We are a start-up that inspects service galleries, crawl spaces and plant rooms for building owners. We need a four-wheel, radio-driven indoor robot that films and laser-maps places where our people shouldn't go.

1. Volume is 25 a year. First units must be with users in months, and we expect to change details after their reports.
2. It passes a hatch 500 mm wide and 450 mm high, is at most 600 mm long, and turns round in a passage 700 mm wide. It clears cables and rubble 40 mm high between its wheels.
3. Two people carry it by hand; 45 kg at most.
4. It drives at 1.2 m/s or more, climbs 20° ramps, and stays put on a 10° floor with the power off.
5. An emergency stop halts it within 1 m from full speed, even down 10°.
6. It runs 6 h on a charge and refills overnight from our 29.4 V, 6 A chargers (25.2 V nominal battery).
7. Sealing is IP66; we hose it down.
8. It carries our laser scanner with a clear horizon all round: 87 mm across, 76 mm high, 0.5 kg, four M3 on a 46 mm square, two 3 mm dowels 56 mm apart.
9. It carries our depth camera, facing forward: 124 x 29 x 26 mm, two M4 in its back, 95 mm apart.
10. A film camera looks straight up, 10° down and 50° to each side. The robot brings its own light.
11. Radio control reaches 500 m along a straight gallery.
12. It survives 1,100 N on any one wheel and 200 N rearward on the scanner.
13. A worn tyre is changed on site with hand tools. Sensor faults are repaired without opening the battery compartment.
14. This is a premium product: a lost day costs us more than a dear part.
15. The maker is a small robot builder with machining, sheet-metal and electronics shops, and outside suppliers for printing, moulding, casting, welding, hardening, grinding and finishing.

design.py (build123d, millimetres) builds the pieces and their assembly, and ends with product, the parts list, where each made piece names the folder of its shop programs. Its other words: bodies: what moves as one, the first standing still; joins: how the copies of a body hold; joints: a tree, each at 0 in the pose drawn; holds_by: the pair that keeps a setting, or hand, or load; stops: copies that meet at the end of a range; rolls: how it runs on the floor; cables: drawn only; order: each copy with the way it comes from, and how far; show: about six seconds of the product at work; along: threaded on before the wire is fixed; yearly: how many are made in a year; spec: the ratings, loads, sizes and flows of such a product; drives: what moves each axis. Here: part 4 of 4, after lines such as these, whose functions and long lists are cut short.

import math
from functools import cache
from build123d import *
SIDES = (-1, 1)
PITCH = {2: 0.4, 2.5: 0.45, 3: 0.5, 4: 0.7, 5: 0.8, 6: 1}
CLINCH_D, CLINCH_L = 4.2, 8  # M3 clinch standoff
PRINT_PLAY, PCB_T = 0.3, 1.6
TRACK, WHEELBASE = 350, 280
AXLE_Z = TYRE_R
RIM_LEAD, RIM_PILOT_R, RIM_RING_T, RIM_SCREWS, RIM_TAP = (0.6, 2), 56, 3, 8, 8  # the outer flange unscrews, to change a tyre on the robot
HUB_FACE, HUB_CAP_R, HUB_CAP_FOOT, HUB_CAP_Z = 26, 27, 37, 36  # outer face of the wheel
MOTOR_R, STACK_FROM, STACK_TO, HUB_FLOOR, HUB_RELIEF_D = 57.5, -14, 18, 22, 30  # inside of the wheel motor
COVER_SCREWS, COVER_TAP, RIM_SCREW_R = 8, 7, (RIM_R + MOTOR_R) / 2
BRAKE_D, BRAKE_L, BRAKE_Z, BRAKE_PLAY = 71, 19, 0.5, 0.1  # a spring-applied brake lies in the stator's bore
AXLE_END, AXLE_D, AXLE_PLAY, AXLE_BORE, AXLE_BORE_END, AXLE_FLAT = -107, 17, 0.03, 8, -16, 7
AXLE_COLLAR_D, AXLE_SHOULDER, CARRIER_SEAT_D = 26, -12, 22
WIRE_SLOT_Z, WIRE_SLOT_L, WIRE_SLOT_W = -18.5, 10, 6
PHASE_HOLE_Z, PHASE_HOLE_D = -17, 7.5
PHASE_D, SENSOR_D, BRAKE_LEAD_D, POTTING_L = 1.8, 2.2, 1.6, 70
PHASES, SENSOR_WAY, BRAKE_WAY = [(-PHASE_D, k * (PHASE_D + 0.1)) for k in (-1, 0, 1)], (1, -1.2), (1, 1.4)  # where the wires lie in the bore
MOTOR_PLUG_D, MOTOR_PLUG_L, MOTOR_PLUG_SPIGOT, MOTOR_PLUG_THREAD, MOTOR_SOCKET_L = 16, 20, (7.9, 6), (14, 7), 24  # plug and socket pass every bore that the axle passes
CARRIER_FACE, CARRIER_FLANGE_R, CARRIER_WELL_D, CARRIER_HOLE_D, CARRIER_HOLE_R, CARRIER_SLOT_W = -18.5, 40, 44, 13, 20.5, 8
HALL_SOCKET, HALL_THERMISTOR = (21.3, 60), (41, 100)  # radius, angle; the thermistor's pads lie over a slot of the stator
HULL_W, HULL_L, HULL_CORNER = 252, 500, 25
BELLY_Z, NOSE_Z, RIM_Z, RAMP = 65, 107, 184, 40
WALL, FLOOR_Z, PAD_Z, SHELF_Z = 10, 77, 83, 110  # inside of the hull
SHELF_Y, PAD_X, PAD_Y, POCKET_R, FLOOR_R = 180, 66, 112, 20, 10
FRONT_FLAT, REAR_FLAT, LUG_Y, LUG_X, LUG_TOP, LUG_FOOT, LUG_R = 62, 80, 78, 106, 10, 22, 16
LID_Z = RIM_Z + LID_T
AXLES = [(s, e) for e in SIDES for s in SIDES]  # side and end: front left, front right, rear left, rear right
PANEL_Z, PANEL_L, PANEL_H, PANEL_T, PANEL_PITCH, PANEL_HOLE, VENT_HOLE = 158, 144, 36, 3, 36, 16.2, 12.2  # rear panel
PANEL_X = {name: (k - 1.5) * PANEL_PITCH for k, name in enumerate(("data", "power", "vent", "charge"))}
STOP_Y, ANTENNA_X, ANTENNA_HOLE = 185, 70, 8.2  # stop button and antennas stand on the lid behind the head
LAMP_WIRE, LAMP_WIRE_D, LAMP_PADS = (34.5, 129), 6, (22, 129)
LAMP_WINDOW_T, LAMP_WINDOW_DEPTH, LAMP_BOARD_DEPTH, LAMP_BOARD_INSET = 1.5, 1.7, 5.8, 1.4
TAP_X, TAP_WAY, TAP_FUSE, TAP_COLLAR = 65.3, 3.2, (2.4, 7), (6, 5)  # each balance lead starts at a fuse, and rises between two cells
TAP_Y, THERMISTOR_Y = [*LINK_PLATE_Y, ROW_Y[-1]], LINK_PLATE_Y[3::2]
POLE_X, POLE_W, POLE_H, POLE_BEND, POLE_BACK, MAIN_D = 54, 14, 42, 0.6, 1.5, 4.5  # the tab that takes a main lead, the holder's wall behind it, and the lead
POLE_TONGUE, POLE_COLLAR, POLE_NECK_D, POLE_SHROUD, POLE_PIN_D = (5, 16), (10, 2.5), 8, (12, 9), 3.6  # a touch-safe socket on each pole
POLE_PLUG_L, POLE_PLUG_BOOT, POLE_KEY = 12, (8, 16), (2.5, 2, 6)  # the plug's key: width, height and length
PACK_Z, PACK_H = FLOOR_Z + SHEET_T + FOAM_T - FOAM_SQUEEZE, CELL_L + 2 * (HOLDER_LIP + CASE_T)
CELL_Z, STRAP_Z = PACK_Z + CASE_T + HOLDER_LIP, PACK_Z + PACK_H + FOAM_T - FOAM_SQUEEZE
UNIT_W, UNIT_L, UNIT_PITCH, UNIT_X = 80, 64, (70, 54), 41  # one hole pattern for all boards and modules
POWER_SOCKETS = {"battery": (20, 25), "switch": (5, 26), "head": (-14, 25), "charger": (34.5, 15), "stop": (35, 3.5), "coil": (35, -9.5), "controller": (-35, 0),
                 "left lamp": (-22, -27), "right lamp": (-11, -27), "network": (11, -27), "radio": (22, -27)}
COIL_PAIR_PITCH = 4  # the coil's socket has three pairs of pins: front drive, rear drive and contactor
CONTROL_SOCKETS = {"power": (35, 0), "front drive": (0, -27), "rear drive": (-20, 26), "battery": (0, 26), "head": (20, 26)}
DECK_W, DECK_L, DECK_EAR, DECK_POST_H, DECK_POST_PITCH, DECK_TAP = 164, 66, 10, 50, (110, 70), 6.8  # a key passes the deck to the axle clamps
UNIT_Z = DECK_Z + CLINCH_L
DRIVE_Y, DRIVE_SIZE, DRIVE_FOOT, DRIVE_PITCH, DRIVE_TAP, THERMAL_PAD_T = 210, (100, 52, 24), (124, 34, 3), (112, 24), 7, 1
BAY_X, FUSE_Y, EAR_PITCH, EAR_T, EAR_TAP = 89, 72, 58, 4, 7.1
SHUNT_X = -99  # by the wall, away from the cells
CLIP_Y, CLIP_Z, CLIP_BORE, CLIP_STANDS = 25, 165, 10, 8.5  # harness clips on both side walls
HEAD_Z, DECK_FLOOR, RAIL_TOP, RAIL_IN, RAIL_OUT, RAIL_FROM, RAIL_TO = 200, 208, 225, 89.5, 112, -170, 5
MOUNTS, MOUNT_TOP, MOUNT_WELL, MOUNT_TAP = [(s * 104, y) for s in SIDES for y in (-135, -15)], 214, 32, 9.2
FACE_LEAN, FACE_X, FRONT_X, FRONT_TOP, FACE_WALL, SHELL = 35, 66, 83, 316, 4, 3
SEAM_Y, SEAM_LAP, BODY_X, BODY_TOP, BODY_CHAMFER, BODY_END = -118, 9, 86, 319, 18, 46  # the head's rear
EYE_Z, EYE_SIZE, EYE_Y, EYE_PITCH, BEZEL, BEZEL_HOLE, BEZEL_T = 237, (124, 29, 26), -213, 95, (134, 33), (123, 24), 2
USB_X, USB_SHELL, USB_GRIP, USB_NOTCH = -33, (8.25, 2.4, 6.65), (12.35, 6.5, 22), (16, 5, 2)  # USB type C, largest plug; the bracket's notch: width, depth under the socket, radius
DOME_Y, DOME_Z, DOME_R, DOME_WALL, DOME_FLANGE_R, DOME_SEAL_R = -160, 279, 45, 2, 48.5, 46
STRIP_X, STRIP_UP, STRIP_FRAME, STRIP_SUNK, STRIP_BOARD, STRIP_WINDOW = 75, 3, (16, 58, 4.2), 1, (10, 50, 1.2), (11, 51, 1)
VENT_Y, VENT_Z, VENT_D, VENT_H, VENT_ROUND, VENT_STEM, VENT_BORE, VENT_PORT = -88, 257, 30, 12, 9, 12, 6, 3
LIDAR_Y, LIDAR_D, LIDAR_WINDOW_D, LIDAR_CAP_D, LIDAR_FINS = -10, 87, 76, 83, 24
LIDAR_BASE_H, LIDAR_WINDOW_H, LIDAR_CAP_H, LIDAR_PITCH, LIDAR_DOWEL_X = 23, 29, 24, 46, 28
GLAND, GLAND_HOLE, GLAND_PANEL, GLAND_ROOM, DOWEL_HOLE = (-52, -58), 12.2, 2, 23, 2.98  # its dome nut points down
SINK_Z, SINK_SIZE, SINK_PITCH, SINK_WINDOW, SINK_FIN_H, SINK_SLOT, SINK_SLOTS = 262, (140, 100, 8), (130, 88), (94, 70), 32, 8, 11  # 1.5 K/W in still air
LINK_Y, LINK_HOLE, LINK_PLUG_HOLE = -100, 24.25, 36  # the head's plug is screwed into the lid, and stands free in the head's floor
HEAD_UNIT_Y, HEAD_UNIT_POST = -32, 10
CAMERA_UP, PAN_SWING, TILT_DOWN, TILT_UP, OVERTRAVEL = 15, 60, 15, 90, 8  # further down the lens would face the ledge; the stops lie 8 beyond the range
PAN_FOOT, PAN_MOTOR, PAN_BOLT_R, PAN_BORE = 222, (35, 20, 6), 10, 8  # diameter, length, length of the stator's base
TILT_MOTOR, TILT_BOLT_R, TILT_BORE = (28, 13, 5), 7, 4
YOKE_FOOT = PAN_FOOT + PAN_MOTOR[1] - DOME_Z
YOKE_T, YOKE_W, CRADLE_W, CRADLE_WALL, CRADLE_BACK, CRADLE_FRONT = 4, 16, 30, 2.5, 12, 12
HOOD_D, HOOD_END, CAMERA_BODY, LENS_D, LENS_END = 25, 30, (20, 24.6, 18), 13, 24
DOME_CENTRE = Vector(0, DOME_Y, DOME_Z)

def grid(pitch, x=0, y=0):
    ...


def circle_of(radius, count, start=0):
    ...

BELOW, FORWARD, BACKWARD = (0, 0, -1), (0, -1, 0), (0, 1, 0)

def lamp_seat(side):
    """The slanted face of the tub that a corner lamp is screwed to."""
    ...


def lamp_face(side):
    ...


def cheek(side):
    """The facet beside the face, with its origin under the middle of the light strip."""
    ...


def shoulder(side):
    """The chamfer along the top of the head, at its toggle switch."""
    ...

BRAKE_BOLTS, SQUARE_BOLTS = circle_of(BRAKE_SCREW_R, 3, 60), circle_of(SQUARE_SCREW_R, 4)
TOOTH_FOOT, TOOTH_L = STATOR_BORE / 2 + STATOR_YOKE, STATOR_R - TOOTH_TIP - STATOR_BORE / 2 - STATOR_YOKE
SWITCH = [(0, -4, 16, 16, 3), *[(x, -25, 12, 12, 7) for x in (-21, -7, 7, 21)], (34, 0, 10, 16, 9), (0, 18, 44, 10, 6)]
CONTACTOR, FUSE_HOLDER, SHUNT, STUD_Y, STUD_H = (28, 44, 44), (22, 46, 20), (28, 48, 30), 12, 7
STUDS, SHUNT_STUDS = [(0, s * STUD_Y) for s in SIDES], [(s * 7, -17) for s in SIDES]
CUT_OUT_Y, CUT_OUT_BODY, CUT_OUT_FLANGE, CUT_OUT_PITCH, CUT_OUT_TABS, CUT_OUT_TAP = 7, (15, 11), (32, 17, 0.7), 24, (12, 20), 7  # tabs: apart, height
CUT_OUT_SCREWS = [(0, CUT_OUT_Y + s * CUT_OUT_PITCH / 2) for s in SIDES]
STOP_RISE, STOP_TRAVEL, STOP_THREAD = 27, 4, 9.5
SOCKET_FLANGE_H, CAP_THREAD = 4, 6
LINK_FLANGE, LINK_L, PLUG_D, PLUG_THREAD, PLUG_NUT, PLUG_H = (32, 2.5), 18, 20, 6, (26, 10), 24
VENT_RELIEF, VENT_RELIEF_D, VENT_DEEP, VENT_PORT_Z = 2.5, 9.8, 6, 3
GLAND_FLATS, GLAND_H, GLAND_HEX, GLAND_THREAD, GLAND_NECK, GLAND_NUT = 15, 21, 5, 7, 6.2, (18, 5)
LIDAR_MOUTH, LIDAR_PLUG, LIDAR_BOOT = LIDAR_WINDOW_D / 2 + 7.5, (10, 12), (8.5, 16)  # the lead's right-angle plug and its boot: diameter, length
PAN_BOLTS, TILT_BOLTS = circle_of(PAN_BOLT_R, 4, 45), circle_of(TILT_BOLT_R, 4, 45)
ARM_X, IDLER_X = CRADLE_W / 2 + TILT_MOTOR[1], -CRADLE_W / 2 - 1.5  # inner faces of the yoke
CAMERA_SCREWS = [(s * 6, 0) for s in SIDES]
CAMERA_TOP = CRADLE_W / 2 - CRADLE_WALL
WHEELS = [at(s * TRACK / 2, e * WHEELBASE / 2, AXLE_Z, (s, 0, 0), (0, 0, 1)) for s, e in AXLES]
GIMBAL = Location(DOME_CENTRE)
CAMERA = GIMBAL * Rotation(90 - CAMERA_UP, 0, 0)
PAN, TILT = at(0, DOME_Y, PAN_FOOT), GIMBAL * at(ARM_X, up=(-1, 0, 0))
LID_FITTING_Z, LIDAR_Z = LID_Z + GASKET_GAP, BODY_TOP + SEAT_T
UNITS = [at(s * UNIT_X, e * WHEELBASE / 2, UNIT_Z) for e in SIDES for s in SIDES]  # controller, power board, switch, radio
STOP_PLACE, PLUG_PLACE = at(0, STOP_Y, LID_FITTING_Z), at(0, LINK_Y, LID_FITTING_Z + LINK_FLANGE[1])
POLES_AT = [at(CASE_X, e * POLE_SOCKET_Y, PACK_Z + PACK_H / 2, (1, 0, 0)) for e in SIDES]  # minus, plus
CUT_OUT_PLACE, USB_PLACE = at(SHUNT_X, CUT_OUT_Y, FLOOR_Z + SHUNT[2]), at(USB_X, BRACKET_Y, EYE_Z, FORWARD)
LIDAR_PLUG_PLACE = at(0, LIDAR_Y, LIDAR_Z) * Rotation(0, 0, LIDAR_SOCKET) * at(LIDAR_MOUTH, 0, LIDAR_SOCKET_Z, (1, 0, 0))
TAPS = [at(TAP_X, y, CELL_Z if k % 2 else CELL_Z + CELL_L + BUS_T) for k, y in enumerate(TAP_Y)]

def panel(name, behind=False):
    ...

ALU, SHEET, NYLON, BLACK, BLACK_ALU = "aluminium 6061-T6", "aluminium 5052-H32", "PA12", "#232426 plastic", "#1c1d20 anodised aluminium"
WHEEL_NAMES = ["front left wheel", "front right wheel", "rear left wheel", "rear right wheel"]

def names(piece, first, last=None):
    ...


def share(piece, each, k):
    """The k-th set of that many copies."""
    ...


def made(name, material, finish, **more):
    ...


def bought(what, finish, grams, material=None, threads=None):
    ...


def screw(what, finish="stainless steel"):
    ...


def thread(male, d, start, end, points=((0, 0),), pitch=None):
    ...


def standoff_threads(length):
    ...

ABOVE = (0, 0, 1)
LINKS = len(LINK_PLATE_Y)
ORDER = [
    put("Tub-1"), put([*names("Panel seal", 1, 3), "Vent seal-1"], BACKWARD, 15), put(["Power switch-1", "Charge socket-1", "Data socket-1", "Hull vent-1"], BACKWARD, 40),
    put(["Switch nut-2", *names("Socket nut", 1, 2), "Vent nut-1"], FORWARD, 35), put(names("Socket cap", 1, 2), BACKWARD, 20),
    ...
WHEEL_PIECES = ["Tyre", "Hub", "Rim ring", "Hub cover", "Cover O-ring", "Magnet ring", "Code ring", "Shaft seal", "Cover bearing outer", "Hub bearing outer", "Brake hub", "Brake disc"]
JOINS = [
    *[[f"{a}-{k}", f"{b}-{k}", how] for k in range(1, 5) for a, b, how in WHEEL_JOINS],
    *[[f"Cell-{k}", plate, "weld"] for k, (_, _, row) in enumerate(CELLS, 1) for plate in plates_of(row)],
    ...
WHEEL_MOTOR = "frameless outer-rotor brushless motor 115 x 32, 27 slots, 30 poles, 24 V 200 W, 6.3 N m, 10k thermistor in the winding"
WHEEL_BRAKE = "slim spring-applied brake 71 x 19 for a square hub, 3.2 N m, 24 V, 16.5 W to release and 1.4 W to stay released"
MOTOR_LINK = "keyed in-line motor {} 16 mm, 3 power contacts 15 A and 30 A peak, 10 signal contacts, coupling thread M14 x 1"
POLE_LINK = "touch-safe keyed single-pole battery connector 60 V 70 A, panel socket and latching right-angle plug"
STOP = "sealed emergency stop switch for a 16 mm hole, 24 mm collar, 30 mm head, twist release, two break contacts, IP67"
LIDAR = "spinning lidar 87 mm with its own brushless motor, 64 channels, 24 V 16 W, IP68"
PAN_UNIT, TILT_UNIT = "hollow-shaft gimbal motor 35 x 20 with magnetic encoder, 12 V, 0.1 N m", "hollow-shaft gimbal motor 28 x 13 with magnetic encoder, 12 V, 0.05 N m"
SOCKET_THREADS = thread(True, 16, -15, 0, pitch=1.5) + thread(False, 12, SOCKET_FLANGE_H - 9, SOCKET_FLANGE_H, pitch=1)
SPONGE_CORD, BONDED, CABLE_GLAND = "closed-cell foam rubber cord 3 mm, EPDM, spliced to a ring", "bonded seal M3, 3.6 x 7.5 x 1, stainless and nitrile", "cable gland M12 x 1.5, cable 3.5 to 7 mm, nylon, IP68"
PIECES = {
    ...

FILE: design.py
    **made("Strip board", "FR4", "white plastic"), **made("Strip frame", NYLON, BLACK), **made("Strip window", "PC", "clear"),
    **made("Vent cap", ALU, "aluminium", threads=thread(True, 12, -VENT_STEM, -VENT_RELIEF, pitch=1)), **made("Post", ALU, BLACK_ALU), **made("Lidar seat", ALU, "aluminium"), **made("Heat sink", ALU, BLACK_ALU),
    **made("Gimbal stand", NYLON, BLACK), **made("Yoke", NYLON, BLACK), **made("Cradle", NYLON, "#45474b plastic"),
    "Tyre": bought("puncture-proof scooter tyre 200 x 50, directional tread, for a 128 mm rim", "#343436 rubber", 780, "rubber"),
    "Stator core": bought(WHEEL_MOTOR, "grey steel", 525, "electrical steel"), "Stator winding": bought(WHEEL_MOTOR, "copper", 400, "copper"), "Magnet ring": bought(WHEEL_MOTOR, "nickel", 400, "steel"),
    "Brake body": bought(WHEEL_BRAKE, "zinc steel", 375, "steel"), "Brake disc": bought(WHEEL_BRAKE, "#5a4a3a plastic", 10),
    "Motor plug": bought(MOTOR_LINK.format("plug"), "black plastic", 11, None, thread(True, MOTOR_PLUG_THREAD[0], MOTOR_PLUG_L + MOTOR_PLUG_THREAD[1], MOTOR_PLUG_L, pitch=1)),
    "Motor socket": bought(MOTOR_LINK.format("socket"), "nickel", 12, None, thread(False, MOTOR_PLUG_THREAD[0], 0, MOTOR_PLUG_THREAD[1] + 2, pitch=1)),
    "Code ring": bought("magnetic code ring 86 x 62 x 3.2, 30-pole commutation track and encoder track of 64 pole pairs of 4 mm", "dark grey plastic", 43),
    "Shaft seal": bought("rotary shaft seal 20 x 35 x 7, type AS, nbr", "black rubber", 10, "rubber"),
    "Cover bearing outer": screw("BEARING 6004"), "Cover bearing inner": screw("BEARING 6004"), "Hub bearing outer": screw("BEARING 6003"), "Hub bearing inner": screw("BEARING 6003"),
    "Idler outer": screw("BEARING 623"), "Idler inner": screw("BEARING 623"), "Idler pin": screw("ISO2338 3x10"), "Lidar dowel": screw("ISO2338 3x8"), "Block dowel": screw("ISO2338 4x12"),
    "Potting": bought("two-part polyurethane potting resin", "black plastic", 3, "resin"),
    "Key": bought("parallel key DIN6885 A 6 x 6 x 14, steel C45", "steel", 3.6, "steel"),
    "Cover O-ring": screw("ORING 112x2", "black rubber"), "Axle O-ring": screw("ORING 17x2", "black rubber"), "Lamp O-ring": screw("ORING 7x2.5", "black rubber"), "Post O-ring": screw("ORING 5x1.5", "black rubber"),
    "Lid seal": bought("endless O-ring cord 3 mm, NBR", "black rubber", 12, "rubber NBR"), "Head seal": bought(SPONGE_CORD, "black foam", 3, "foam"), "Sink seal": bought(SPONGE_CORD, "black foam", 1.3, "foam"),
    "Bonded seal ring": bought(BONDED, "stainless steel", 0.2, "stainless steel"), "Bonded seal lip": bought(BONDED, "black rubber", 0.01, "rubber"),
    "Cell": bought("lithium-ion cell 21700, 3.6 V 5 Ah, sleeved, with insulating ring", "#4a9fd8 plastic", 69, "nickel-plated steel"),
    "Tap fuse": bought("axial solder-in pico fuse 2 A 125 V, 2.4 x 7", "green plastic", 0.2),
    "Pole socket": bought(POLE_LINK, "black plastic", 6), "Pole plug": bought(POLE_LINK, "black plastic", 6),
    "Battery manager": bought("battery management board 7S 60 A with protection, balancing, two thermistors and a serial port with 3.3 V for optocouplers", "blue plastic", 70),
    "Motor drive": bought("two-channel brushless servo drive 24 V, 15 A and 30 A peak a channel, CANopen, thermistor inputs, brake outputs 24 V 1.5 A with reduced holding voltage, isolated 24 V safe-torque-off input that also cuts the brake outputs, soft start, phases shorted without supply", "#26282b paint", 260, "aluminium"),
    "Thermal pad": bought("thermal pad 1 mm, 3 W/mK, cut to the drive's foot", "#7fa8e0 rubber", 15, "silicone"),
    "Ethernet switch": bought("five-port gigabit Ethernet switch module 12 V 2 W", "green plastic", 45), "Radio": bought("2 x 2 MIMO mesh radio module 2.4 GHz, 12 V 8 W, 1 km", "grey paint", 110),
    "Gimbal driver": bought("two-axis brushless gimbal driver with CAN and inertial sensor, 12 V 3 A", "green plastic", 35),
    "Computer": bought("embedded computer with graphics processor, solid-state drive, Ethernet, CAN and heat spreader, 24 V 25 W", "black paint", 190),
    "Main fuse": bought("MIDI fuse holder with fuse 60 A 58 V", "black plastic", 50), "Contactor": bought("sealed DC contactor 100 A, coil 24 V 3 W", "black plastic", 160),
    **{f"{what} fuse": bought("blade fuse holder with two studs and fuse 10 A 58 V", "black plastic", 40) for what in ("Small", "Shunt")},
    "Harness clip": bought("self-adhesive harness clip for a 10 mm bundle, nylon", "black plastic", 1.5, "pa6"),
    "Shunt regulator": bought("shunt regulator 31 V with a 5 ohm brake resistor, in an aluminium case for chassis mounting", "aluminium", 110, "aluminium", thread(False, 3, SHUNT[2] - CUT_OUT_TAP, SHUNT[2], CUT_OUT_SCREWS)),
    "Thermal cut-out": bought("hand-reset bimetal thermal cut-out, opens at 70 C, 36 V DC 10 A, flange for two M3", "black plastic", 5),
    "Desiccant": bought("self-adhesive desiccant pack 10 g", "white plastic", 10),
    "Stop body": bought(STOP, "yellow plastic", 5, "pa6", thread(True, 16, -STOP_THREAD, 0, pitch=1)), "Stop head": bought(STOP, "red plastic", 6, "pa6"), "Stop contacts": bought(STOP, "grey plastic", 5, "pa6"),
    "Power switch": bought("sealed latching power switch 16 mm, 36 V 3 A", "stainless steel", 18, None, thread(True, 16, -16, 0, pitch=1)),
    "Charge socket": bought("sealed M12 T-coded panel socket for the charger, 60 V 12 A", "nickel", 21, None, SOCKET_THREADS),
    "Data socket": bought("sealed M12 D-coded Ethernet panel socket", "nickel", 21, None, SOCKET_THREADS),
    "Socket cap": bought("sealing screw cap M12 x 1, IP67", "black plastic", 2, "pa6", thread(True, 12, -CAP_THREAD, 0, pitch=1)),
    "Switch nut": bought("panel nut M16 x 1", "nickel", 3, "brass", thread(False, 16, 0, 3, pitch=1)), "Socket nut": bought("panel nut M16 x 1.5", "nickel", 3, "brass", thread(False, 16, 0, 3, pitch=1.5)),
    "Hull vent": bought("membrane vent plug M12 x 1, IP68", "black plastic", 3, None, thread(True, 12, -10, 0, pitch=1)), "Vent nut": screw("ISO4035 M12x1"),
    **{f"{what} seal": bought(f"flat sealing washer {size} x 1, NBR", "black rubber", grams, "rubber NBR")
       for what, size, grams in (("Panel", "16 x 24", 0.3), ("Vent", "12 x 17", 0.15), ("Antenna", "8 x 16", 0.2), ("Head socket", "24 x 32", 0.45), ("Toggle", "5 x 8", 0.05))},
    "Vent membrane": bought("self-adhesive ePTFE vent membrane 9.5 mm", "white plastic", 0.1),
    "Antenna": bought("stub antenna 2.4 GHz with sealed M8 bulkhead mount", "black plastic", 25, None, thread(True, 8, -16, 0, pitch=1.25)), "Antenna nut": screw("ISO4035 M8"),
    "Head socket": bought("sealed panel socket M24, 19 contacts, 10 A, coupling thread M20 x 1", "nickel", 30, None,
                          thread(True, 24, -LINK_L, 0, pitch=1.5) + thread(False, PLUG_D, LINK_FLANGE[1] - PLUG_THREAD - 2, LINK_FLANGE[1], pitch=1)),
    "Head socket nut": bought("panel nut M24 x 1.5", "nickel", 12, "brass", thread(False, 24, 0, 5, pitch=1.5)),
    "Head plug": bought("sealed keyed cable plug, 19 contacts, 10 A, coupling screw M20 x 1", "nickel", 36, None, thread(True, PLUG_D, -PLUG_THREAD, 0, pitch=1)),
    "Rubber mount": bought("bell-shaped vibration mount 30 x 20, M5 stud and M5 thread", "#55565a rubber", 20, "rubber", thread(True, 5, -8, 0) + thread(False, 5, MOUNT_TOP - LID_Z - 10, MOUNT_TOP - LID_Z)),
    "Deck post": bought("male-female hexagon standoff M3 x 50 + 6, 5.5 across flats, brass", "brass", 11, "brass", standoff_threads(DECK_POST_H)),
    "Driver spacer": bought("aluminium round spacer M3 x 10, plain, outside 6", "aluminium", 0.55, "aluminium"), "Driver washer": screw("ISO7089 M3"),
    "Depth camera": bought("stereo depth camera 124 x 29 x 26 with inertial unit, USB 5 V 3.5 W", "#08080c plastic", 116, None, thread(False, 4, -EYE_SIZE[2], 5.5 - EYE_SIZE[2], [(s * EYE_PITCH / 2, 0) for s in SIDES])),
    "USB plug": bought("USB-C plug, moulded on its lead", "black plastic", 3),
    "Dome": bought("hard-coated optical camera dome 90 mm with angled flange", "clear", 28, "polycarbonate"),  # an optics moulder's dome, its flange formed to order
    "Dome gasket": bought("self-adhesive closed-cell foam rubber strip 3 x 3, EPDM", "black foam", 1, "foam"),
    "Toggle switch": bought("sealed sub-miniature toggle switch, 28 V 3 A", "nickel", 3, None, thread(True, 5, -SHELL, 3, pitch=0.5)), "Toggle nut": bought("panel nut M5 x 0.5", "nickel", 0.3, "brass", thread(False, 5, 0, 1.6, pitch=0.5)),
    "Gland body": bought(CABLE_GLAND, "black plastic", 2, "pa6", thread(True, 12, 1, -GLAND_THREAD, pitch=1.5)), "Gland seal": bought(CABLE_GLAND, "black rubber", 0.6, "rubber"),
    "Gland dome nut": bought(CABLE_GLAND, "black plastic", 1.3, "pa6"), "Gland locknut": bought(CABLE_GLAND, "black plastic", 1, "pa6", thread(False, 12, -GLAND_PANEL, -GLAND_THREAD, pitch=1.5)),
    "Lidar base": bought(LIDAR, "aluminium", 220, "aluminium", thread(False, 3, 0, 6, grid((LIDAR_PITCH, LIDAR_PITCH)))), "Lidar rotor": bought(LIDAR, "dark grey plastic", 130),
    "Lidar window": bought(LIDAR, "#050507 plastic", 35), "Lidar cap": bought(LIDAR, "aluminium", 110, "aluminium"), "Lidar plug": bought(LIDAR, "black plastic", 4),
    "Pan stator": bought(PAN_UNIT, "black paint", 22, None, thread(False, 2.5, 0, PAN_MOTOR[2] - 0.5, PAN_BOLTS)), "Pan rotor": bought(PAN_UNIT, "black paint", 32, None, thread(False, 2.5, PAN_MOTOR[1] - 5, PAN_MOTOR[1], PAN_BOLTS)),
    "Tilt stator": bought(TILT_UNIT, "black paint", 11, None, thread(False, 2, 0, TILT_MOTOR[2] - 0.5, TILT_BOLTS)), "Tilt rotor": bought(TILT_UNIT, "black paint", 15, None, thread(False, 2, TILT_MOTOR[1] - 5, TILT_MOTOR[1], TILT_BOLTS)),
    "Camera": bought("4K camera module with M12 lens, 5 V 2 W", "#0c0c10 plastic", 22, None, [{"male": False, "d": 2, "pitch": PITCH[2], "from": [x, CAMERA_TOP, z], "to": [x, CAMERA_TOP - 4.5, z]} for x, z in CAMERA_SCREWS]),
    "Clinch standoff": screw("STANDOFF M3x8"), **{f"{where} insert": screw("INSERT M3x4", "brass") for where in ("Foot", "Seam", "Lug", "Sink", "Dome", "Pack")}, "Dome nut": screw("DIN1587 M3", "chrome"),
    "Lid screw": screw("ISO10642 M5x20"), "Clamp screw": screw("ISO4762 M6x45"), "Cover screw": screw("ISO10642 M3x10", "blackened steel"), "Hall screw": screw("ISO7380 M3x6"),
    "Brake screw": screw("ISO4762 M3x20"), "Brake hub screw": screw("ISO10642 M3x8"), "Cut-out screw": screw("ISO4762 M3x6"),
    "Rim screw": screw("ISO7380 M3x10", "blackened steel"), "Face stud": screw("ISO4026 M3x16"), "Brow screw": screw("ISO7380 M3x8"),
    "Strap screw": screw("ISO4762 M5x10"), "Board screw": screw("ISO4762 M3x6"), "Deck screw": screw("ISO4762 M3x6"), "Drive screw": screw("ISO4762 M3x10"), "Ear screw": screw("ISO4762 M4x10"),
    **{f"{what} screw": screw("ISO4762 M3x8") for what in ("Lamp", "Computer", "Stand", "Pack")}, "Bracket screw": screw("ISO4762 M3x6"), "Driver screw": screw("ISO4762 M3x16"),
    "Mount screw": screw("ISO10642 M5x20"), "Rail screw": screw("ISO7380 M4x8"), "Depth camera screw": screw("ISO7380 M4x6"), "Shell screw": screw("ISO7380 M3x16"), "Seam screw": screw("ISO7380 M3x8"),
    "Dome stud": screw("ISO4026 M3x12"), "Lug screw": screw("ISO10642 M3x6", "blackened steel"), "Post screw": screw("ISO10642 M4x16"), "Seat screw": screw("ISO10642 M4x16"),
    "Lidar screw": screw("ISO10642 M3x10"), "Sink screw": screw("ISO4762 M3x12"), "Pan screw": screw("ISO4762 M2.5x8"), "Arm screw": screw("ISO4762 M2x8"),
    "Cradle screw": screw("ISO4762 M2x6"), "Camera screw": screw("ISO4762 M2x6")}


RED_WIRE, BLACK_WIRE, GREY_WIRE, BLUE_WIRE, YELLOW_WIRE = (f"{colour} rubber" for colour in ("#b3261e", "black", "grey", "#2456a6", "#d9b420"))
FEED_D, CHARGE_D, PAIR_D, NET_D, COAX_D, GIMBAL_D, FINE_D, LIDAR_LEAD_D = 2.6, 5, 3, 4, 2, 1.6, 1.2, 6
SIGNAL_D, USB_D, PHASE_WIRES = 2.6, 4, (YELLOW_WIRE, BLUE_WIRE, RED_WIRE)
CABLE_BEND, TIGHT_BEND = 3.6, 3.1  # times the diameter


def lead(d, finish, *way, bend=CABLE_BEND):
    """A cable along corners, which are rounded; a name among them is the body that carries the next ones."""
    body, corners = "hull", []
    for item in way:
        if isinstance(item, str):
            body = item
        else:
            corners.append((body, Vector(item)))
    legs = [(b - a).normalized() for (_, a), (_, b) in zip(corners, corners[1:])]
    through = [(*corners[0], legs[0])]
    for (body, corner), before, after in zip(corners[1:], legs, legs[1:]):
        reach = bend * d * math.tan(math.radians(before.get_angle(after)) / 2)
        through += [(body, corner - before * reach, before), (body, corner + after * reach, after)][reach < 0.01:]
    through.append((*corners[-1], legs[-1]))
    return {"d": d, "finish": finish, "through": [[body, [round(v, 2) for v in point], [round(v, 3) for v in heading]] for body, point, heading in through]}


def spot(place, *point):
    return (place * Pos(*point)).position


def rise(place, height):
    """A lead's end in an upright socket, and the corner above it."""
    return [place, (place.X, place.Y, height)]


def drop(place, height):
    return rise(place, height)[::-1]


def hairpin(x, y, z, height, width):
    """An upright service loop in a lead that runs rearward."""
    return [(x, y, z), (x, y, height), (x, y + width, height), (x, y + width, SINK_Z)]


POWER = {name: spot(UNITS[1], x, y, PCB_T) for name, (x, y) in POWER_SOCKETS.items()}
CONTROL = {name: spot(UNITS[0], x, y, PCB_T) for name, (x, y) in CONTROL_SOCKETS.items()}
DRIVE_FACE, DRIVE_Z = DRIVE_Y - DRIVE_SIZE[1] / 2 - 3, SHELF_Z + THERMAL_PAD_T + 8
FUSE_Z, CONTACTOR_Z, SHUNT_Z = (FLOOR_Z + case[2] + 5.3 for case in (FUSE_HOLDER, CONTACTOR, SHUNT))
LUG_REACH, POLE_Z, CROSS_Y = STUD_Y + 2.5, PACK_Z + PACK_H / 2, 98
POLE_ENDS = [spot(pole, 0, POLE_PLUG_BOOT[1], POLE_SHROUD[1] + POLE_PLUG_L / 2) for pole in POLES_AT]
BMS_X, BMS_Y, BMS_Z = 38.5, 31, STRAP_Z + CLINCH_L + 5
PORT_Y, PORT_Z, PORTS = WHEELBASE / 2 - 31, UNIT_Z + 5, [x - UNIT_X for x, *_ in SWITCH[1:5]]
SOCKET_Z, PLUG_Z, COMPUTER_Y, DRIVER_Z = LID_FITTING_Z - LINK_L, PLUG_PLACE.position.Z + PLUG_H, BODY_END - 15.5, DECK_FLOOR + HEAD_UNIT_POST + PCB_T + 7
COMPUTER_X, COMPUTER_LOW, COMPUTER_HIGH = 34, SINK_Z - 14, SINK_Z + 14


def wheel_leads(place):
    """To the plug in the axle's end: three phases from the winding, and the leads of Hall board and brake. The thermistor's ends on that board."""
    def to_plug(d, finish, *corners):
        return lead(d, finish, *[spot(place, *p) for p in (*corners, (*corners[-1][:2], AXLE_END + MOTOR_PLUG_SPIGOT[1]))])
    phases = [to_plug(PHASE_D, finish, (-TOOTH_FOOT - 0.5, y, PHASE_HOLE_Z + 1.3), (x, y, PHASE_HOLE_Z + 1.3)) for (x, y), finish in zip(PHASES, PHASE_WIRES)]
    socket, slot, hole = circle_of(HALL_SOCKET[0], 1, -HALL_SOCKET[1])[0], circle_of(HALL_THERMISTOR[0], 1, -HALL_THERMISTOR[1])[0], circle_of(CARRIER_HOLE_R, 1, 60)[0]
    z, well = CARRIER_FACE - PCB_T - 1.5, (CARRIER_FACE + AXLE_SHOULDER) / 2
    return [*phases, to_plug(SENSOR_D, GREY_WIRE, (*socket, z), (18.5, -13.5, z), (18.5, SENSOR_WAY[1], z), (*SENSOR_WAY, WIRE_SLOT_Z + 1)),
            to_plug(BRAKE_LEAD_D, BLACK_WIRE, (*hole, BRAKE_Z), (*hole, well), (21.5, BRAKE_WAY[1], well - 1), (*BRAKE_WAY, well - 1)),
            lead(GIMBAL_D, GREY_WIRE, spot(place, *slot, STACK_FROM - 1), spot(place, *slot, CARRIER_FACE))]


def drive_leads(side, end):
    """From a wheel's socket to its drive, in a service loop under the deck: three phases, and one lead for sensors and brake."""
    rear, axle, loop, pole = TRACK / 2 + AXLE_END - MOTOR_PLUG_L - MOTOR_SOCKET_L, WHEELBASE / 2, 109, 38
    way = [(rear, axle, AXLE_Z), (rear / 2, axle, AXLE_Z), (rear / 2, loop, AXLE_Z), (pole, loop, DRIVE_Z), (pole, DRIVE_FACE, DRIVE_Z)]
    cores = [*[(PHASE_D, wire, 2.3 * k - 3.7) for k, wire in enumerate(PHASE_WIRES)], (SIGNAL_D, GREY_WIRE, 3.7)]
    return [lead(d, finish, *[(side * x, end * y, z + above) for x, y, z in way]) for d, finish, above in cores]


def balance_lead(k):
    """From the fuse on a plate, up through the cover's collar, to the battery manager."""
    pin = 4 * (k - LINKS / 2)
    return lead(FINE_D, RED_WIRE if k == LINKS else GREY_WIRE, *rise(spot(TAPS[k], 0, 0, TAP_FUSE[1]), BMS_Z), (BMS_X + 9, pin, BMS_Z), (BMS_X, pin, BMS_Z))


def thermistor_lead(y, pin):
    """Down between two cells, to the side of one."""
    return lead(FINE_D, BLACK_WIRE, (-BMS_X, pin, BMS_Z), (-BMS_X - 9, pin, BMS_Z), (-TAP_X, y, BMS_Z), (-TAP_X, y, POLE_Z + 15), (2.1 - TAP_X, y + 2.6, POLE_Z))


def shunt_leads():
    """From the rear drive's supply by a main lead to the fuse, through cut-out and shunt regulator, and back."""
    (outer, y), (inner, _) = [(SHUNT_X + x, y) for x, y in SHUNT_STUDS]
    feed, out = [spot(CUT_OUT_PLACE, s * CUT_OUT_TABS[0] / 2, 0, CUT_OUT_TABS[1]) for s in SIDES[::-1]]
    high, low, top = feed.Z + 11, DRIVE_Z - 3, FLOOR_Z + SHUNT[2] + STUD_H
    return [lead(MAIN_D, RED_WIRE, (1.5, DRIVE_FACE, low), (1.5, DRIVE_FACE - 25, low), (1.5, CROSS_Y - 4, FUSE_Z), (-70, CROSS_Y - 4, FUSE_Z), (2 - BAY_X, FUSE_Y + STUD_Y + 1.5, FUSE_Z)),
            lead(FEED_D, RED_WIRE, (-BAY_X, FUSE_Y - LUG_REACH, FUSE_Z), (-BAY_X, 35, FUSE_Z), (-BAY_X, 35, high), *drop(feed, high)),
            lead(FEED_D, RED_WIRE, *rise(out, high), *drop(Vector(outer, y, top), high)),
            lead(FEED_D, BLACK_WIRE, (inner + 2, y + 1.5, SHUNT_Z), (inner + 10.5, y + 8, SHUNT_Z), (inner + 10.5, CROSS_Y + 1, SHUNT_Z), (-2.3, CROSS_Y + 1, SHUNT_Z),
                 (-2.3, DRIVE_FACE - 25, low - 0.5), (-2.3, DRIVE_FACE, low - 0.5))]

def coil_leads():
    """Three pairs in parallel from one plug: to the torque-off input of each drive, the rear one tied on its main lead, and to the contactor's coil."""
    front, rear, coil = [POWER["coil"] + Vector(0, k * COIL_PAIR_PITCH, 0) for k in (-1, 0, 1)]
    high, low = [z + (MAIN_D + PAIR_D) / 2 for z in (CONTACTOR_Z, DRIVE_Z)]
    return [lead(PAIR_D, YELLOW_WIRE, *rise(front, 168), *drop(Vector(10, -DRIVE_FACE, DRIVE_Z + 5), 168)),
            lead(PAIR_D, YELLOW_WIRE, *rise(rear, 150), (103, rear.Y, 150), (100, -60, high), (100, CROSS_Y, high), (6, CROSS_Y, low), (6, DRIVE_FACE, low)),
            lead(PAIR_D, YELLOW_WIRE, *rise(coil, 150), (99, coil.Y, 150), (97, -70, 145), (82, -43, 145), (82, -43, 112), (82, -CONTACTOR[1] / 2, 112))]


def along_wall(side, place):
    """From front to rear through the two clips of one wall, as one of three leads."""
    x, z = circle_of(2.4, 3, 90)[place]
    return [(side * reach + x, y, CLIP_Z + z) for reach, y in ((LUG_X - 9, -LUG_Y + 14), *[(HULL_W / 2 - WALL - CLIP_STANDS, e * (CLIP_Y + 15)) for e in SIDES], (LUG_X - 9, LUG_Y - 14))]


def from_head_socket(x, y, z, turn_y, to_x):
    """Down from the lid, and the first half of a service loop over the front drive."""
    return [(x, LINK_Y + y, SOCKET_Z), (x, LINK_Y + y, z), (x, turn_y, z), (to_x, turn_y, z)]


def lamp_lead(side, name):
    pads = lamp_face(side).from_local_coords((side * LAMP_PADS[0], LAMP_PADS[1], -LAMP_BOARD_DEPTH))
    behind = lamp_seat(side).from_local_coords((side * LAMP_WIRE[0], LAMP_WIRE[1], -30))
    return lead(PAIR_D, BLACK_WIRE, *rise(POWER[name], 152), (behind.X, behind.Y, 152), behind, pads)


def antenna_lead(side, turn_y):
    """In a loop close under the lid, and from below into the antenna."""
    x, socket_place, high, low = side * ANTENNA_X, spot(UNITS[3], side * 15, 26, PCB_T + 8), RIM_Z + 1, 169
    return lead(COAX_D, BLACK_WIRE, *rise(socket_place, high), (socket_place.X, turn_y, high), (x + side * 5, turn_y, high), (x, STOP_Y - 35, high), (x, STOP_Y - 15, low),
                *drop(Vector(x, STOP_Y, LID_FITTING_Z - 16), low))


def to_computer(side, z):
    return [(side * COMPUTER_X, COMPUTER_Y - 25, z), (side * COMPUTER_X, COMPUTER_Y, z)]


def strip_leads(side):
    """From the head's plug in a loop to the toggle switch, and on to the light strip."""
    switch = lambda y, depth: Plane(shoulder(side)).origin + Vector(0, y, 0) - Plane(shoulder(side)).z_dir * depth
    return [lead(COAX_D, BLACK_WIRE, *rise(Vector(side * 4, LINK_Y - 5, PLUG_Z), 240), (side * 22, LINK_Y + 10, 240), (side * 22, -20, 240), (side * 62, -20, 270), switch(2, 25), switch(2, SHELL + 9)),
            lead(COAX_D, BLACK_WIRE, switch(-2, SHELL + 9), switch(-2, 45), (side * 44, -120, 278), cheek(side).offset(-30).origin, cheek(side).offset(-STRIP_SUNK).origin)]


def through_pan(x):
    """Under the stand and up the pan motor's hollow shaft, where the lead twists."""
    return [(x, DOME_Y + 25, DECK_FLOOR + 5), (x, DOME_Y, DECK_FLOOR + 5), "yoke", (x, DOME_Y, DOME_Z + YOKE_FOOT + YOKE_T + 7)]


def lidar_lead():
    boot = lambda reach: spot(LIDAR_PLUG_PLACE, reach, 0, LIDAR_PLUG[1] / 2)
    high, low = LIDAR_Z + 14.5, DECK_FLOOR + 8
    return lead(LIDAR_LEAD_D, BLACK_WIRE, boot(LIDAR_BOOT[1]), boot(2 * LIDAR_BOOT[1]), (GLAND[0] - 7, -20, high - 2), (*GLAND, high),
                (*GLAND, low), (GLAND[0], -12, low), (GLAND[0], -12, COMPUTER_HIGH), (-COMPUTER_X, 12, COMPUTER_HIGH), (-COMPUTER_X, COMPUTER_Y, COMPUTER_HIGH), bend=TIGHT_BEND)


# Rails
#   pack      7 x 6 cells, 25.2 V (29.4 V full), 30 Ah, in a screwed nylon case with a touch-safe socket on each pole; plus through the 60 A main fuse, minus through the battery manager; 6 mm2 leads
#   drives    25.2 V, 24 A continuous, 60 A peak, from the fuse through the contactor to both motor drives; 6 mm2 leads
#   shunt     what the pack can't take of the braking power, the shunt regulator burns at 31 V, 6.2 A; a 6 mm2 lead to its 10 A fuse, then 1.5 mm2 through a cut-out that opens at 70 C on its case
#   24 V      7 A, from the main fuse through the 10 A small fuse, which guards the 1.5 mm2 leads, and the power board's fuse and main transistor (power switch): computer and lidar 1.7 A, contactor coil 0.13 A, torque-off inputs 0.02 A
#   12 V      3 A, step-down on the power board: radio 0.7 A, Ethernet switch 0.2 A, gimbal driver 0.5 A, corner lamps 0.42 A, strips 0.12 A
#   5 V       0.15 A, power board to controller board; the drives give the Hall boards 5 V, the computer both cameras
#   charger   29.4 V, 6 A, from the charge socket through a transistor on the power board to the small fuse; three 1.5 mm2 cores
#             the socket is dead until the charger's plug feeds its pilot contact, which also holds the contactor open
# Drivers and inputs
#   commands         radio or data socket, Ethernet switch, head's plug, computer; from there by CAN to gimbal driver, controller board and both drives, and odometry and battery state back
#   CAN              one line: computer (120 ohm), gimbal driver, head's plug, controller board with a short stub to the front drive, rear drive (120 ohm)
#   wheel motors     one channel each of the front or rear drive, set to 12 A, and 23 A for 3 s; three 1.3 mm2 phases through the axle; 0.53 N m/A; the drive cuts back at 110 C in the winding
#   brakes           one in each wheel, 3.2 N m; the same channel's brake output releases it, 0.7 A and then 0.2 A, by a 2-core lead through the axle
#                    each drive's torque-off input cuts these outputs, so whatever drops the contactor lets the springs apply all four: 128 N at the tyres, twice the pull of a 10 degree slope
#   wheel encoders   Hall latches, encoder (2560 lines) and thermistor of each Hall board to the same channel; an 8-core lead through the axle. The drive learns the ring's angle
#   wheel plugs      phases, sensors and brake of a wheel end in one plug in its axle; plug and socket come out through the wall with the wheel, and are parted there
#   stop button      its two break contacts in series feed the contactor's coil on the power board; the controller's watchdog switches the coil's other end
#                    both drives' torque-off inputs lie across the coil, by a 2-core lead each: downhill the motors feed the drives even with the contactor open
#   pan, tilt        gimbal driver; phases and encoder in one lead each, the tilt's through the pan shaft; 12 V and CAN from the head's plug
#   camera           computer; micro-coaxial lead through both hollow shafts. Depth camera: USB. Lidar: 24 V and Ethernet in one lead from the computer
#   computer         24 V and Ethernet through the head's plug, CAN from the gimbal driver's second socket. Radio: two coaxial leads to the antennas
#   battery manager  B0 is the minus lead; B1 to B7 are seven fused taps, of which the last feeds it; two thermistors on the cells
#                    its serial lead ends on two optocouplers of the controller board, whose pack side it feeds with 3.3 V, so that no core bridges its switch in the minus lead
#   lamps, strips    dimmers on the power board; each strip behind its toggle switch. A buffer on the controller board drives their gates and the coil's with 5 V. No fans
# Service loops let the lid rise 120, the head 100 over its plug, a wheel come out 110 and the computer 80, before a plug is pulled
# A lead of several cores is one cable, and its keyed plugs or ring lugs are left out
CABLES = [
    *[cable for place, (side, end) in zip(WHEELS, AXLES) for cable in (*wheel_leads(place), *drive_leads(side, end))],
    *[balance_lead(k) for k in range(len(TAPS))],
    *[thermistor_lead(y, pin) for y, pin in zip(THERMISTOR_Y, (2, 7))],
    lead(MAIN_D, BLACK_WIRE, *rise(POLE_ENDS[0], BMS_Z), (20, -65, BMS_Z), (20, -BMS_Y, BMS_Z)),  # minus pole
    lead(MAIN_D, RED_WIRE, *rise(POLE_ENDS[1], 149), (BAY_X, PAD_Y, 149), (BAY_X, PAD_Y, FUSE_Z), (BAY_X, FUSE_Y + LUG_REACH, FUSE_Z), bend=TIGHT_BEND),  # plus pole
    lead(MAIN_D, RED_WIRE, (BAY_X, FUSE_Y - LUG_REACH, FUSE_Z), (BAY_X, 48, FUSE_Z), (BAY_X, 32, CONTACTOR_Z), (BAY_X, LUG_REACH, CONTACTOR_Z)),  # main fuse to contactor
    lead(MAIN_D, RED_WIRE, (BAY_X + 2, FUSE_Y - STUD_Y - 1.5, FUSE_Z), (108, 38, FUSE_Z), (108, -38, FUSE_Z), (BAY_X + 2, STUD_Y + 1.5 - FUSE_Y, FUSE_Z)),  # and to the small fuse
    lead(MAIN_D, RED_WIRE, (BAY_X, -LUG_REACH, CONTACTOR_Z), (BAY_X, -30, CONTACTOR_Z), (100, -60, CONTACTOR_Z), (100, -CROSS_Y, CONTACTOR_Z), (6, -CROSS_Y, DRIVE_Z), (6, -DRIVE_FACE, DRIVE_Z)),
    lead(MAIN_D, RED_WIRE, (BAY_X + 2, 2 - STUD_Y, CONTACTOR_Z), (100, 0, CONTACTOR_Z), (100, CROSS_Y, CONTACTOR_Z), (6, CROSS_Y, DRIVE_Z), (6, DRIVE_FACE, DRIVE_Z)),
    *[lead(MAIN_D, BLACK_WIRE, (-6, end * BMS_Y, BMS_Z), (-6, end * 90, BMS_Z), (-6, end * 90, DRIVE_Z), (-6, end * DRIVE_FACE, DRIVE_Z)) for end in SIDES],
    *shunt_leads(),
    lead(FEED_D, RED_WIRE, (BAY_X, -FUSE_Y - LUG_REACH, FUSE_Z), (BAY_X, -105, FUSE_Z), (BAY_X, -105, 152), *drop(POWER["battery"] + Vector(2, 0, 0), 152)),
    lead(FEED_D, BLACK_WIRE, *rise(Vector(-3, 5 - BMS_Y, BMS_Z + 3.6), 184), *drop(POWER["battery"] - Vector(2, 0, 0), 184)),
    lead(CHARGE_D, RED_WIRE, spot(panel("charge"), 0, 0, -15), (PANEL_X["charge"], 212, PANEL_Z), (99, 185, PANEL_Z), *along_wall(1, 2)[::-1], (99, -100, 163), *drop(POWER["charger"], 163)),
    lead(PAIR_D, GREY_WIRE, spot(panel("power"), 0, 0, -28), (PANEL_X["power"], 200, PANEL_Z), (-32, 170, 178), (-32, 90, 178), (-20, -40, 178), *drop(POWER["switch"], 178)),
    lead(PAIR_D, YELLOW_WIRE, *rise(spot(STOP_PLACE, 4.4, 6.7, -STOP_THREAD - 24.5), 148), (38, 205, 148), (38, 205, 179), (38, 100, 179), (84, 100, 179), *along_wall(1, 0)[::-1],
         (97, -115, 172), *drop(POWER["stop"], 172)),
    *coil_leads(),
    lead(GIMBAL_D, GREY_WIRE, *rise(POWER["controller"], 150), *drop(CONTROL["power"], 150)),
    lead(PAIR_D, GREY_WIRE, *rise(CONTROL["front drive"], 148), *drop(Vector(-9, -DRIVE_FACE, DRIVE_Z + 5), 148)),
    lead(PAIR_D, GREY_WIRE, *rise(CONTROL["rear drive"], 156), (-99, -90, 156), *along_wall(-1, 1), (-90, 150, 153), *drop(Vector(-9, DRIVE_FACE, DRIVE_Z + 5), 150)),
    lead(PAIR_D, GREY_WIRE, *rise(CONTROL["battery"], BMS_Z), (-56, -6, BMS_Z), (-BMS_X, -6, BMS_Z)),
    lead(PAIR_D, GREY_WIRE, *from_head_socket(-6, -4, 162, -212, -32), *drop(CONTROL["head"], 162)),
    lead(NET_D, RED_WIRE, *from_head_socket(6, -4, 161, -222, 40), *drop(POWER["head"], 161)),
    lead(PAIR_D, RED_WIRE, *rise(POWER["network"], 150), (-85, -135, 150), (-90, -100, 163), *along_wall(-1, 2), (-70, 135, 162), *drop(spot(UNITS[2], 34, 0, PCB_T + 9), 162)),
    lead(PAIR_D, RED_WIRE, *rise(POWER["radio"], 156), (92, -150, 156), (92, -105, 157), *along_wall(1, 1), (70, 130, 165), *drop(spot(UNITS[3], -34, 4, PCB_T + 9), 165)),
    lead(NET_D, BLUE_WIRE, *from_head_socket(0, 6, 158, -228, -55), (-92, -180, 170), *along_wall(-1, 0), (PORTS[0], 93, 174), (PORTS[0], 93, PORT_Z), (PORTS[0], PORT_Y, PORT_Z)),
    lead(NET_D, BLUE_WIRE, (PORTS[1], PORT_Y, PORT_Z), (PORTS[1], 93, PORT_Z), (PORTS[1], 93, 171), (PORTS[1], 165, 171), (PANEL_X["data"], 205, PANEL_Z), spot(panel("data"), 0, 0, -15)),
    lead(NET_D, BLUE_WIRE, (PORTS[3], PORT_Y, PORT_Z), (PORTS[3], 93, PORT_Z), (PORTS[3], 93, 171), *drop(spot(UNITS[3], -34, -4, PCB_T + 9), 171)),
    antenna_lead(-1, 125), antenna_lead(1, 85),
    lamp_lead(-1, "left lamp"), lamp_lead(1, "right lamp"),
    *[lead(d, BLACK_WIRE, *rise(Vector(side * 4, LINK_Y + 1, PLUG_Z), 304), (side * 12, -62, 304), (side * 12, -62, COMPUTER_LOW), *to_computer(side, COMPUTER_LOW))
      for side, d in ((-1, NET_D), (1, PAIR_D))],  # Ethernet and 24 V
    lead(PAIR_D, BLACK_WIRE, *rise(Vector(0, LINK_Y + 6, PLUG_Z), 288), *drop(Vector(0, HEAD_UNIT_Y + 25, DRIVER_Z), 288)),  # 12 V and CAN to the gimbal driver
    lead(PAIR_D, GREY_WIRE, *rise(Vector(10, HEAD_UNIT_Y + 25, DRIVER_Z), 300), (COMPUTER_X, -25, 300), (COMPUTER_X, -25, COMPUTER_HIGH), (COMPUTER_X, COMPUTER_Y, COMPUTER_HIGH)),  # CAN on to the computer
    *strip_leads(-1), *strip_leads(1),
    lead(USB_D, BLACK_WIRE, spot(USB_PLACE, 0, 0, -USB_GRIP[2]), *hairpin(USB_X, -95, EYE_Z, 310, 30), *to_computer(-1, SINK_Z)),
    lidar_lead(),
    lead(GIMBAL_D, BLACK_WIRE, *rise(Vector(-20, HEAD_UNIT_Y - 25, DRIVER_Z), 234), (-20, -75, 234), (30, -75, 234), (30, -115, 230), (22, -130, PAN_FOOT + 3),
         spot(PAN, *circle_of(PAN_MOTOR[0] / 2, 1, 60)[0], 3)),  # on the side away from the yoke's finger
    lead(GIMBAL_D, BLACK_WIRE, *rise(Vector(20, HEAD_UNIT_Y - 25, DRIVER_Z), 234), (24, -112, 220), *through_pan(1.2),
         *[spot(GIMBAL, *p) for p in ((13, 19, -26), (ARM_X - 2.5, 21, -12), (ARM_X - 2.5, *circle_of(TILT_MOTOR[0] / 2, 1, -30)[0]))]),
    lead(FINE_D, BLACK_WIRE, (COMPUTER_X, COMPUTER_Y, SINK_Z), *hairpin(COMPUTER_X, -80, SINK_Z, 310, 12)[::-1], *through_pan(-1.2),
         *[spot(GIMBAL, *p) for p in ((-2, 13, -27), (22, 12, -20), (38, 7, -7), (38, 0, 0))], "camera", spot(CAMERA, CAMERA_TOP, 0, 0), spot(CAMERA, CAMERA_BODY[0] / 2, 0, 0))]


product = {
    "name": "Four-wheel indoor inspection robot",
    "yearly": 25,
    "pieces": PIECES,
    "bodies": {
        "hull": ["Tub-1"],  # with the head, which gives a little on its rubber mounts
        **{name: [*[f"{piece}-{k}" for piece in WHEEL_PIECES], *share("Cover screw", COVER_SCREWS, k), *share("Rim screw", RIM_SCREWS, k),
                  *share("Brake hub screw", len(SQUARE_BOLTS), k)] for k, name in enumerate(WHEEL_NAMES, 1)},
        "yoke": ["Pan rotor-1", "Yoke-1", "Tilt stator-1", "Idler outer-1", *names("Pan screw", 5, 8), *names("Arm screw", 1, 4)],
        "camera": ["Tilt rotor-1", "Cradle-1", "Camera-1", "Idler inner-1", "Idler pin-1", *names("Cradle screw", 1, 4), *names("Camera screw", 1, 2)],
        "lidar rotor": ["Lidar rotor-1"],
        "stop button": ["Stop head-1"]},
    "joins": JOINS,
    "joints": [
        *[{"name": name, "type": "hinge", "on": "hull", "moves": name, "at": list(place.position), "axis": [1, 0, 0]} for name, place in zip(WHEEL_NAMES, WHEELS)],
        {"name": "pan", "type": "hinge", "on": "hull", "moves": "yoke", "at": list(DOME_CENTRE), "axis": [0, 0, 1], "range": [-PAN_SWING, PAN_SWING]},
        {"name": "tilt", "type": "hinge", "on": "yoke", "moves": "camera", "at": list(DOME_CENTRE), "axis": [-1, 0, 0], "range": [-TILT_DOWN - CAMERA_UP, TILT_UP - CAMERA_UP]},
        {"name": "lidar", "type": "hinge", "on": "hull", "moves": "lidar rotor", "at": [0, LIDAR_Y, LIDAR_Z], "axis": [0, 0, 1]},
        {"name": "stop", "type": "slide", "on": "hull", "moves": "stop button", "at": list(STOP_PLACE.position), "axis": list(BELOW), "range": [0, STOP_TRAVEL], "holds_by": ["Stop head-1", "Stop body-1"]}],  # it latches inside, and a twist lets it go
    "stops": [{"joint": "stop", "at": STOP_TRAVEL, "between": ["Stop head-1", "Stop body-1"]}],
    "drives": [
        *[{"joint": name, "by": [f"Stator core-{k}", f"Magnet ring-{k}"], "rated": 6.3, "peak": 12, "speed": 860, "brake": True} for k, name in enumerate(WHEEL_NAMES, 1)],
        {"joint": "pan", "by": ["Pan stator-1", "Pan rotor-1"], "rated": 0.1, "peak": 0.2, "speed": 60, "brake": False},
        {"joint": "tilt", "by": ["Tilt stator-1", "Tilt rotor-1"], "rated": 0.05, "peak": 0.1, "speed": 60, "brake": False},
        {"joint": "lidar", "by": ["Lidar base-1", "Lidar rotor-1"], "rated": 0.01, "peak": 0.02, "speed": 3600, "brake": False}],
    "rolls": {"along": list(FORWARD), "wheels": [[name, f"Tyre-{k}"] for k, name in enumerate(WHEEL_NAMES, 1)]},
    "cables": CABLES,
    "order": ORDER,
    "show": [{"light": True, "seconds": 0.3}, {"move": {"roll": 450, "lidar": 720}, "seconds": 1.8}, {"move": {"pan": -55, "tilt": -30, "lidar": 1080}, "seconds": 1},
             {"move": {"pan": 55, "tilt": 20, "lidar": 1620}, "seconds": 1.5}, {"move": {"pan": 0, "tilt": 70, "lidar": 1980}, "seconds": 1}, {"move": {"roll": 0, "tilt": 0, "lidar": 2520}, "seconds": 1.5}],
    "spec": {"size": [HULL_L + 4, TRACK + 2 * HUB_CAP_Z, 400], "grams": 35000, "volts": 25.2, "watts": 116, "run_hours": 6, "ip": 66,
             "loads": [{"joint": WHEEL_NAMES[0], "newton_metres": 12}, {"on": "Hub-1", "newtons": 1100, "way": list(ABOVE)}, {"on": "Lidar base-1", "newtons": 200, "way": list(BACKWARD)}]},
}
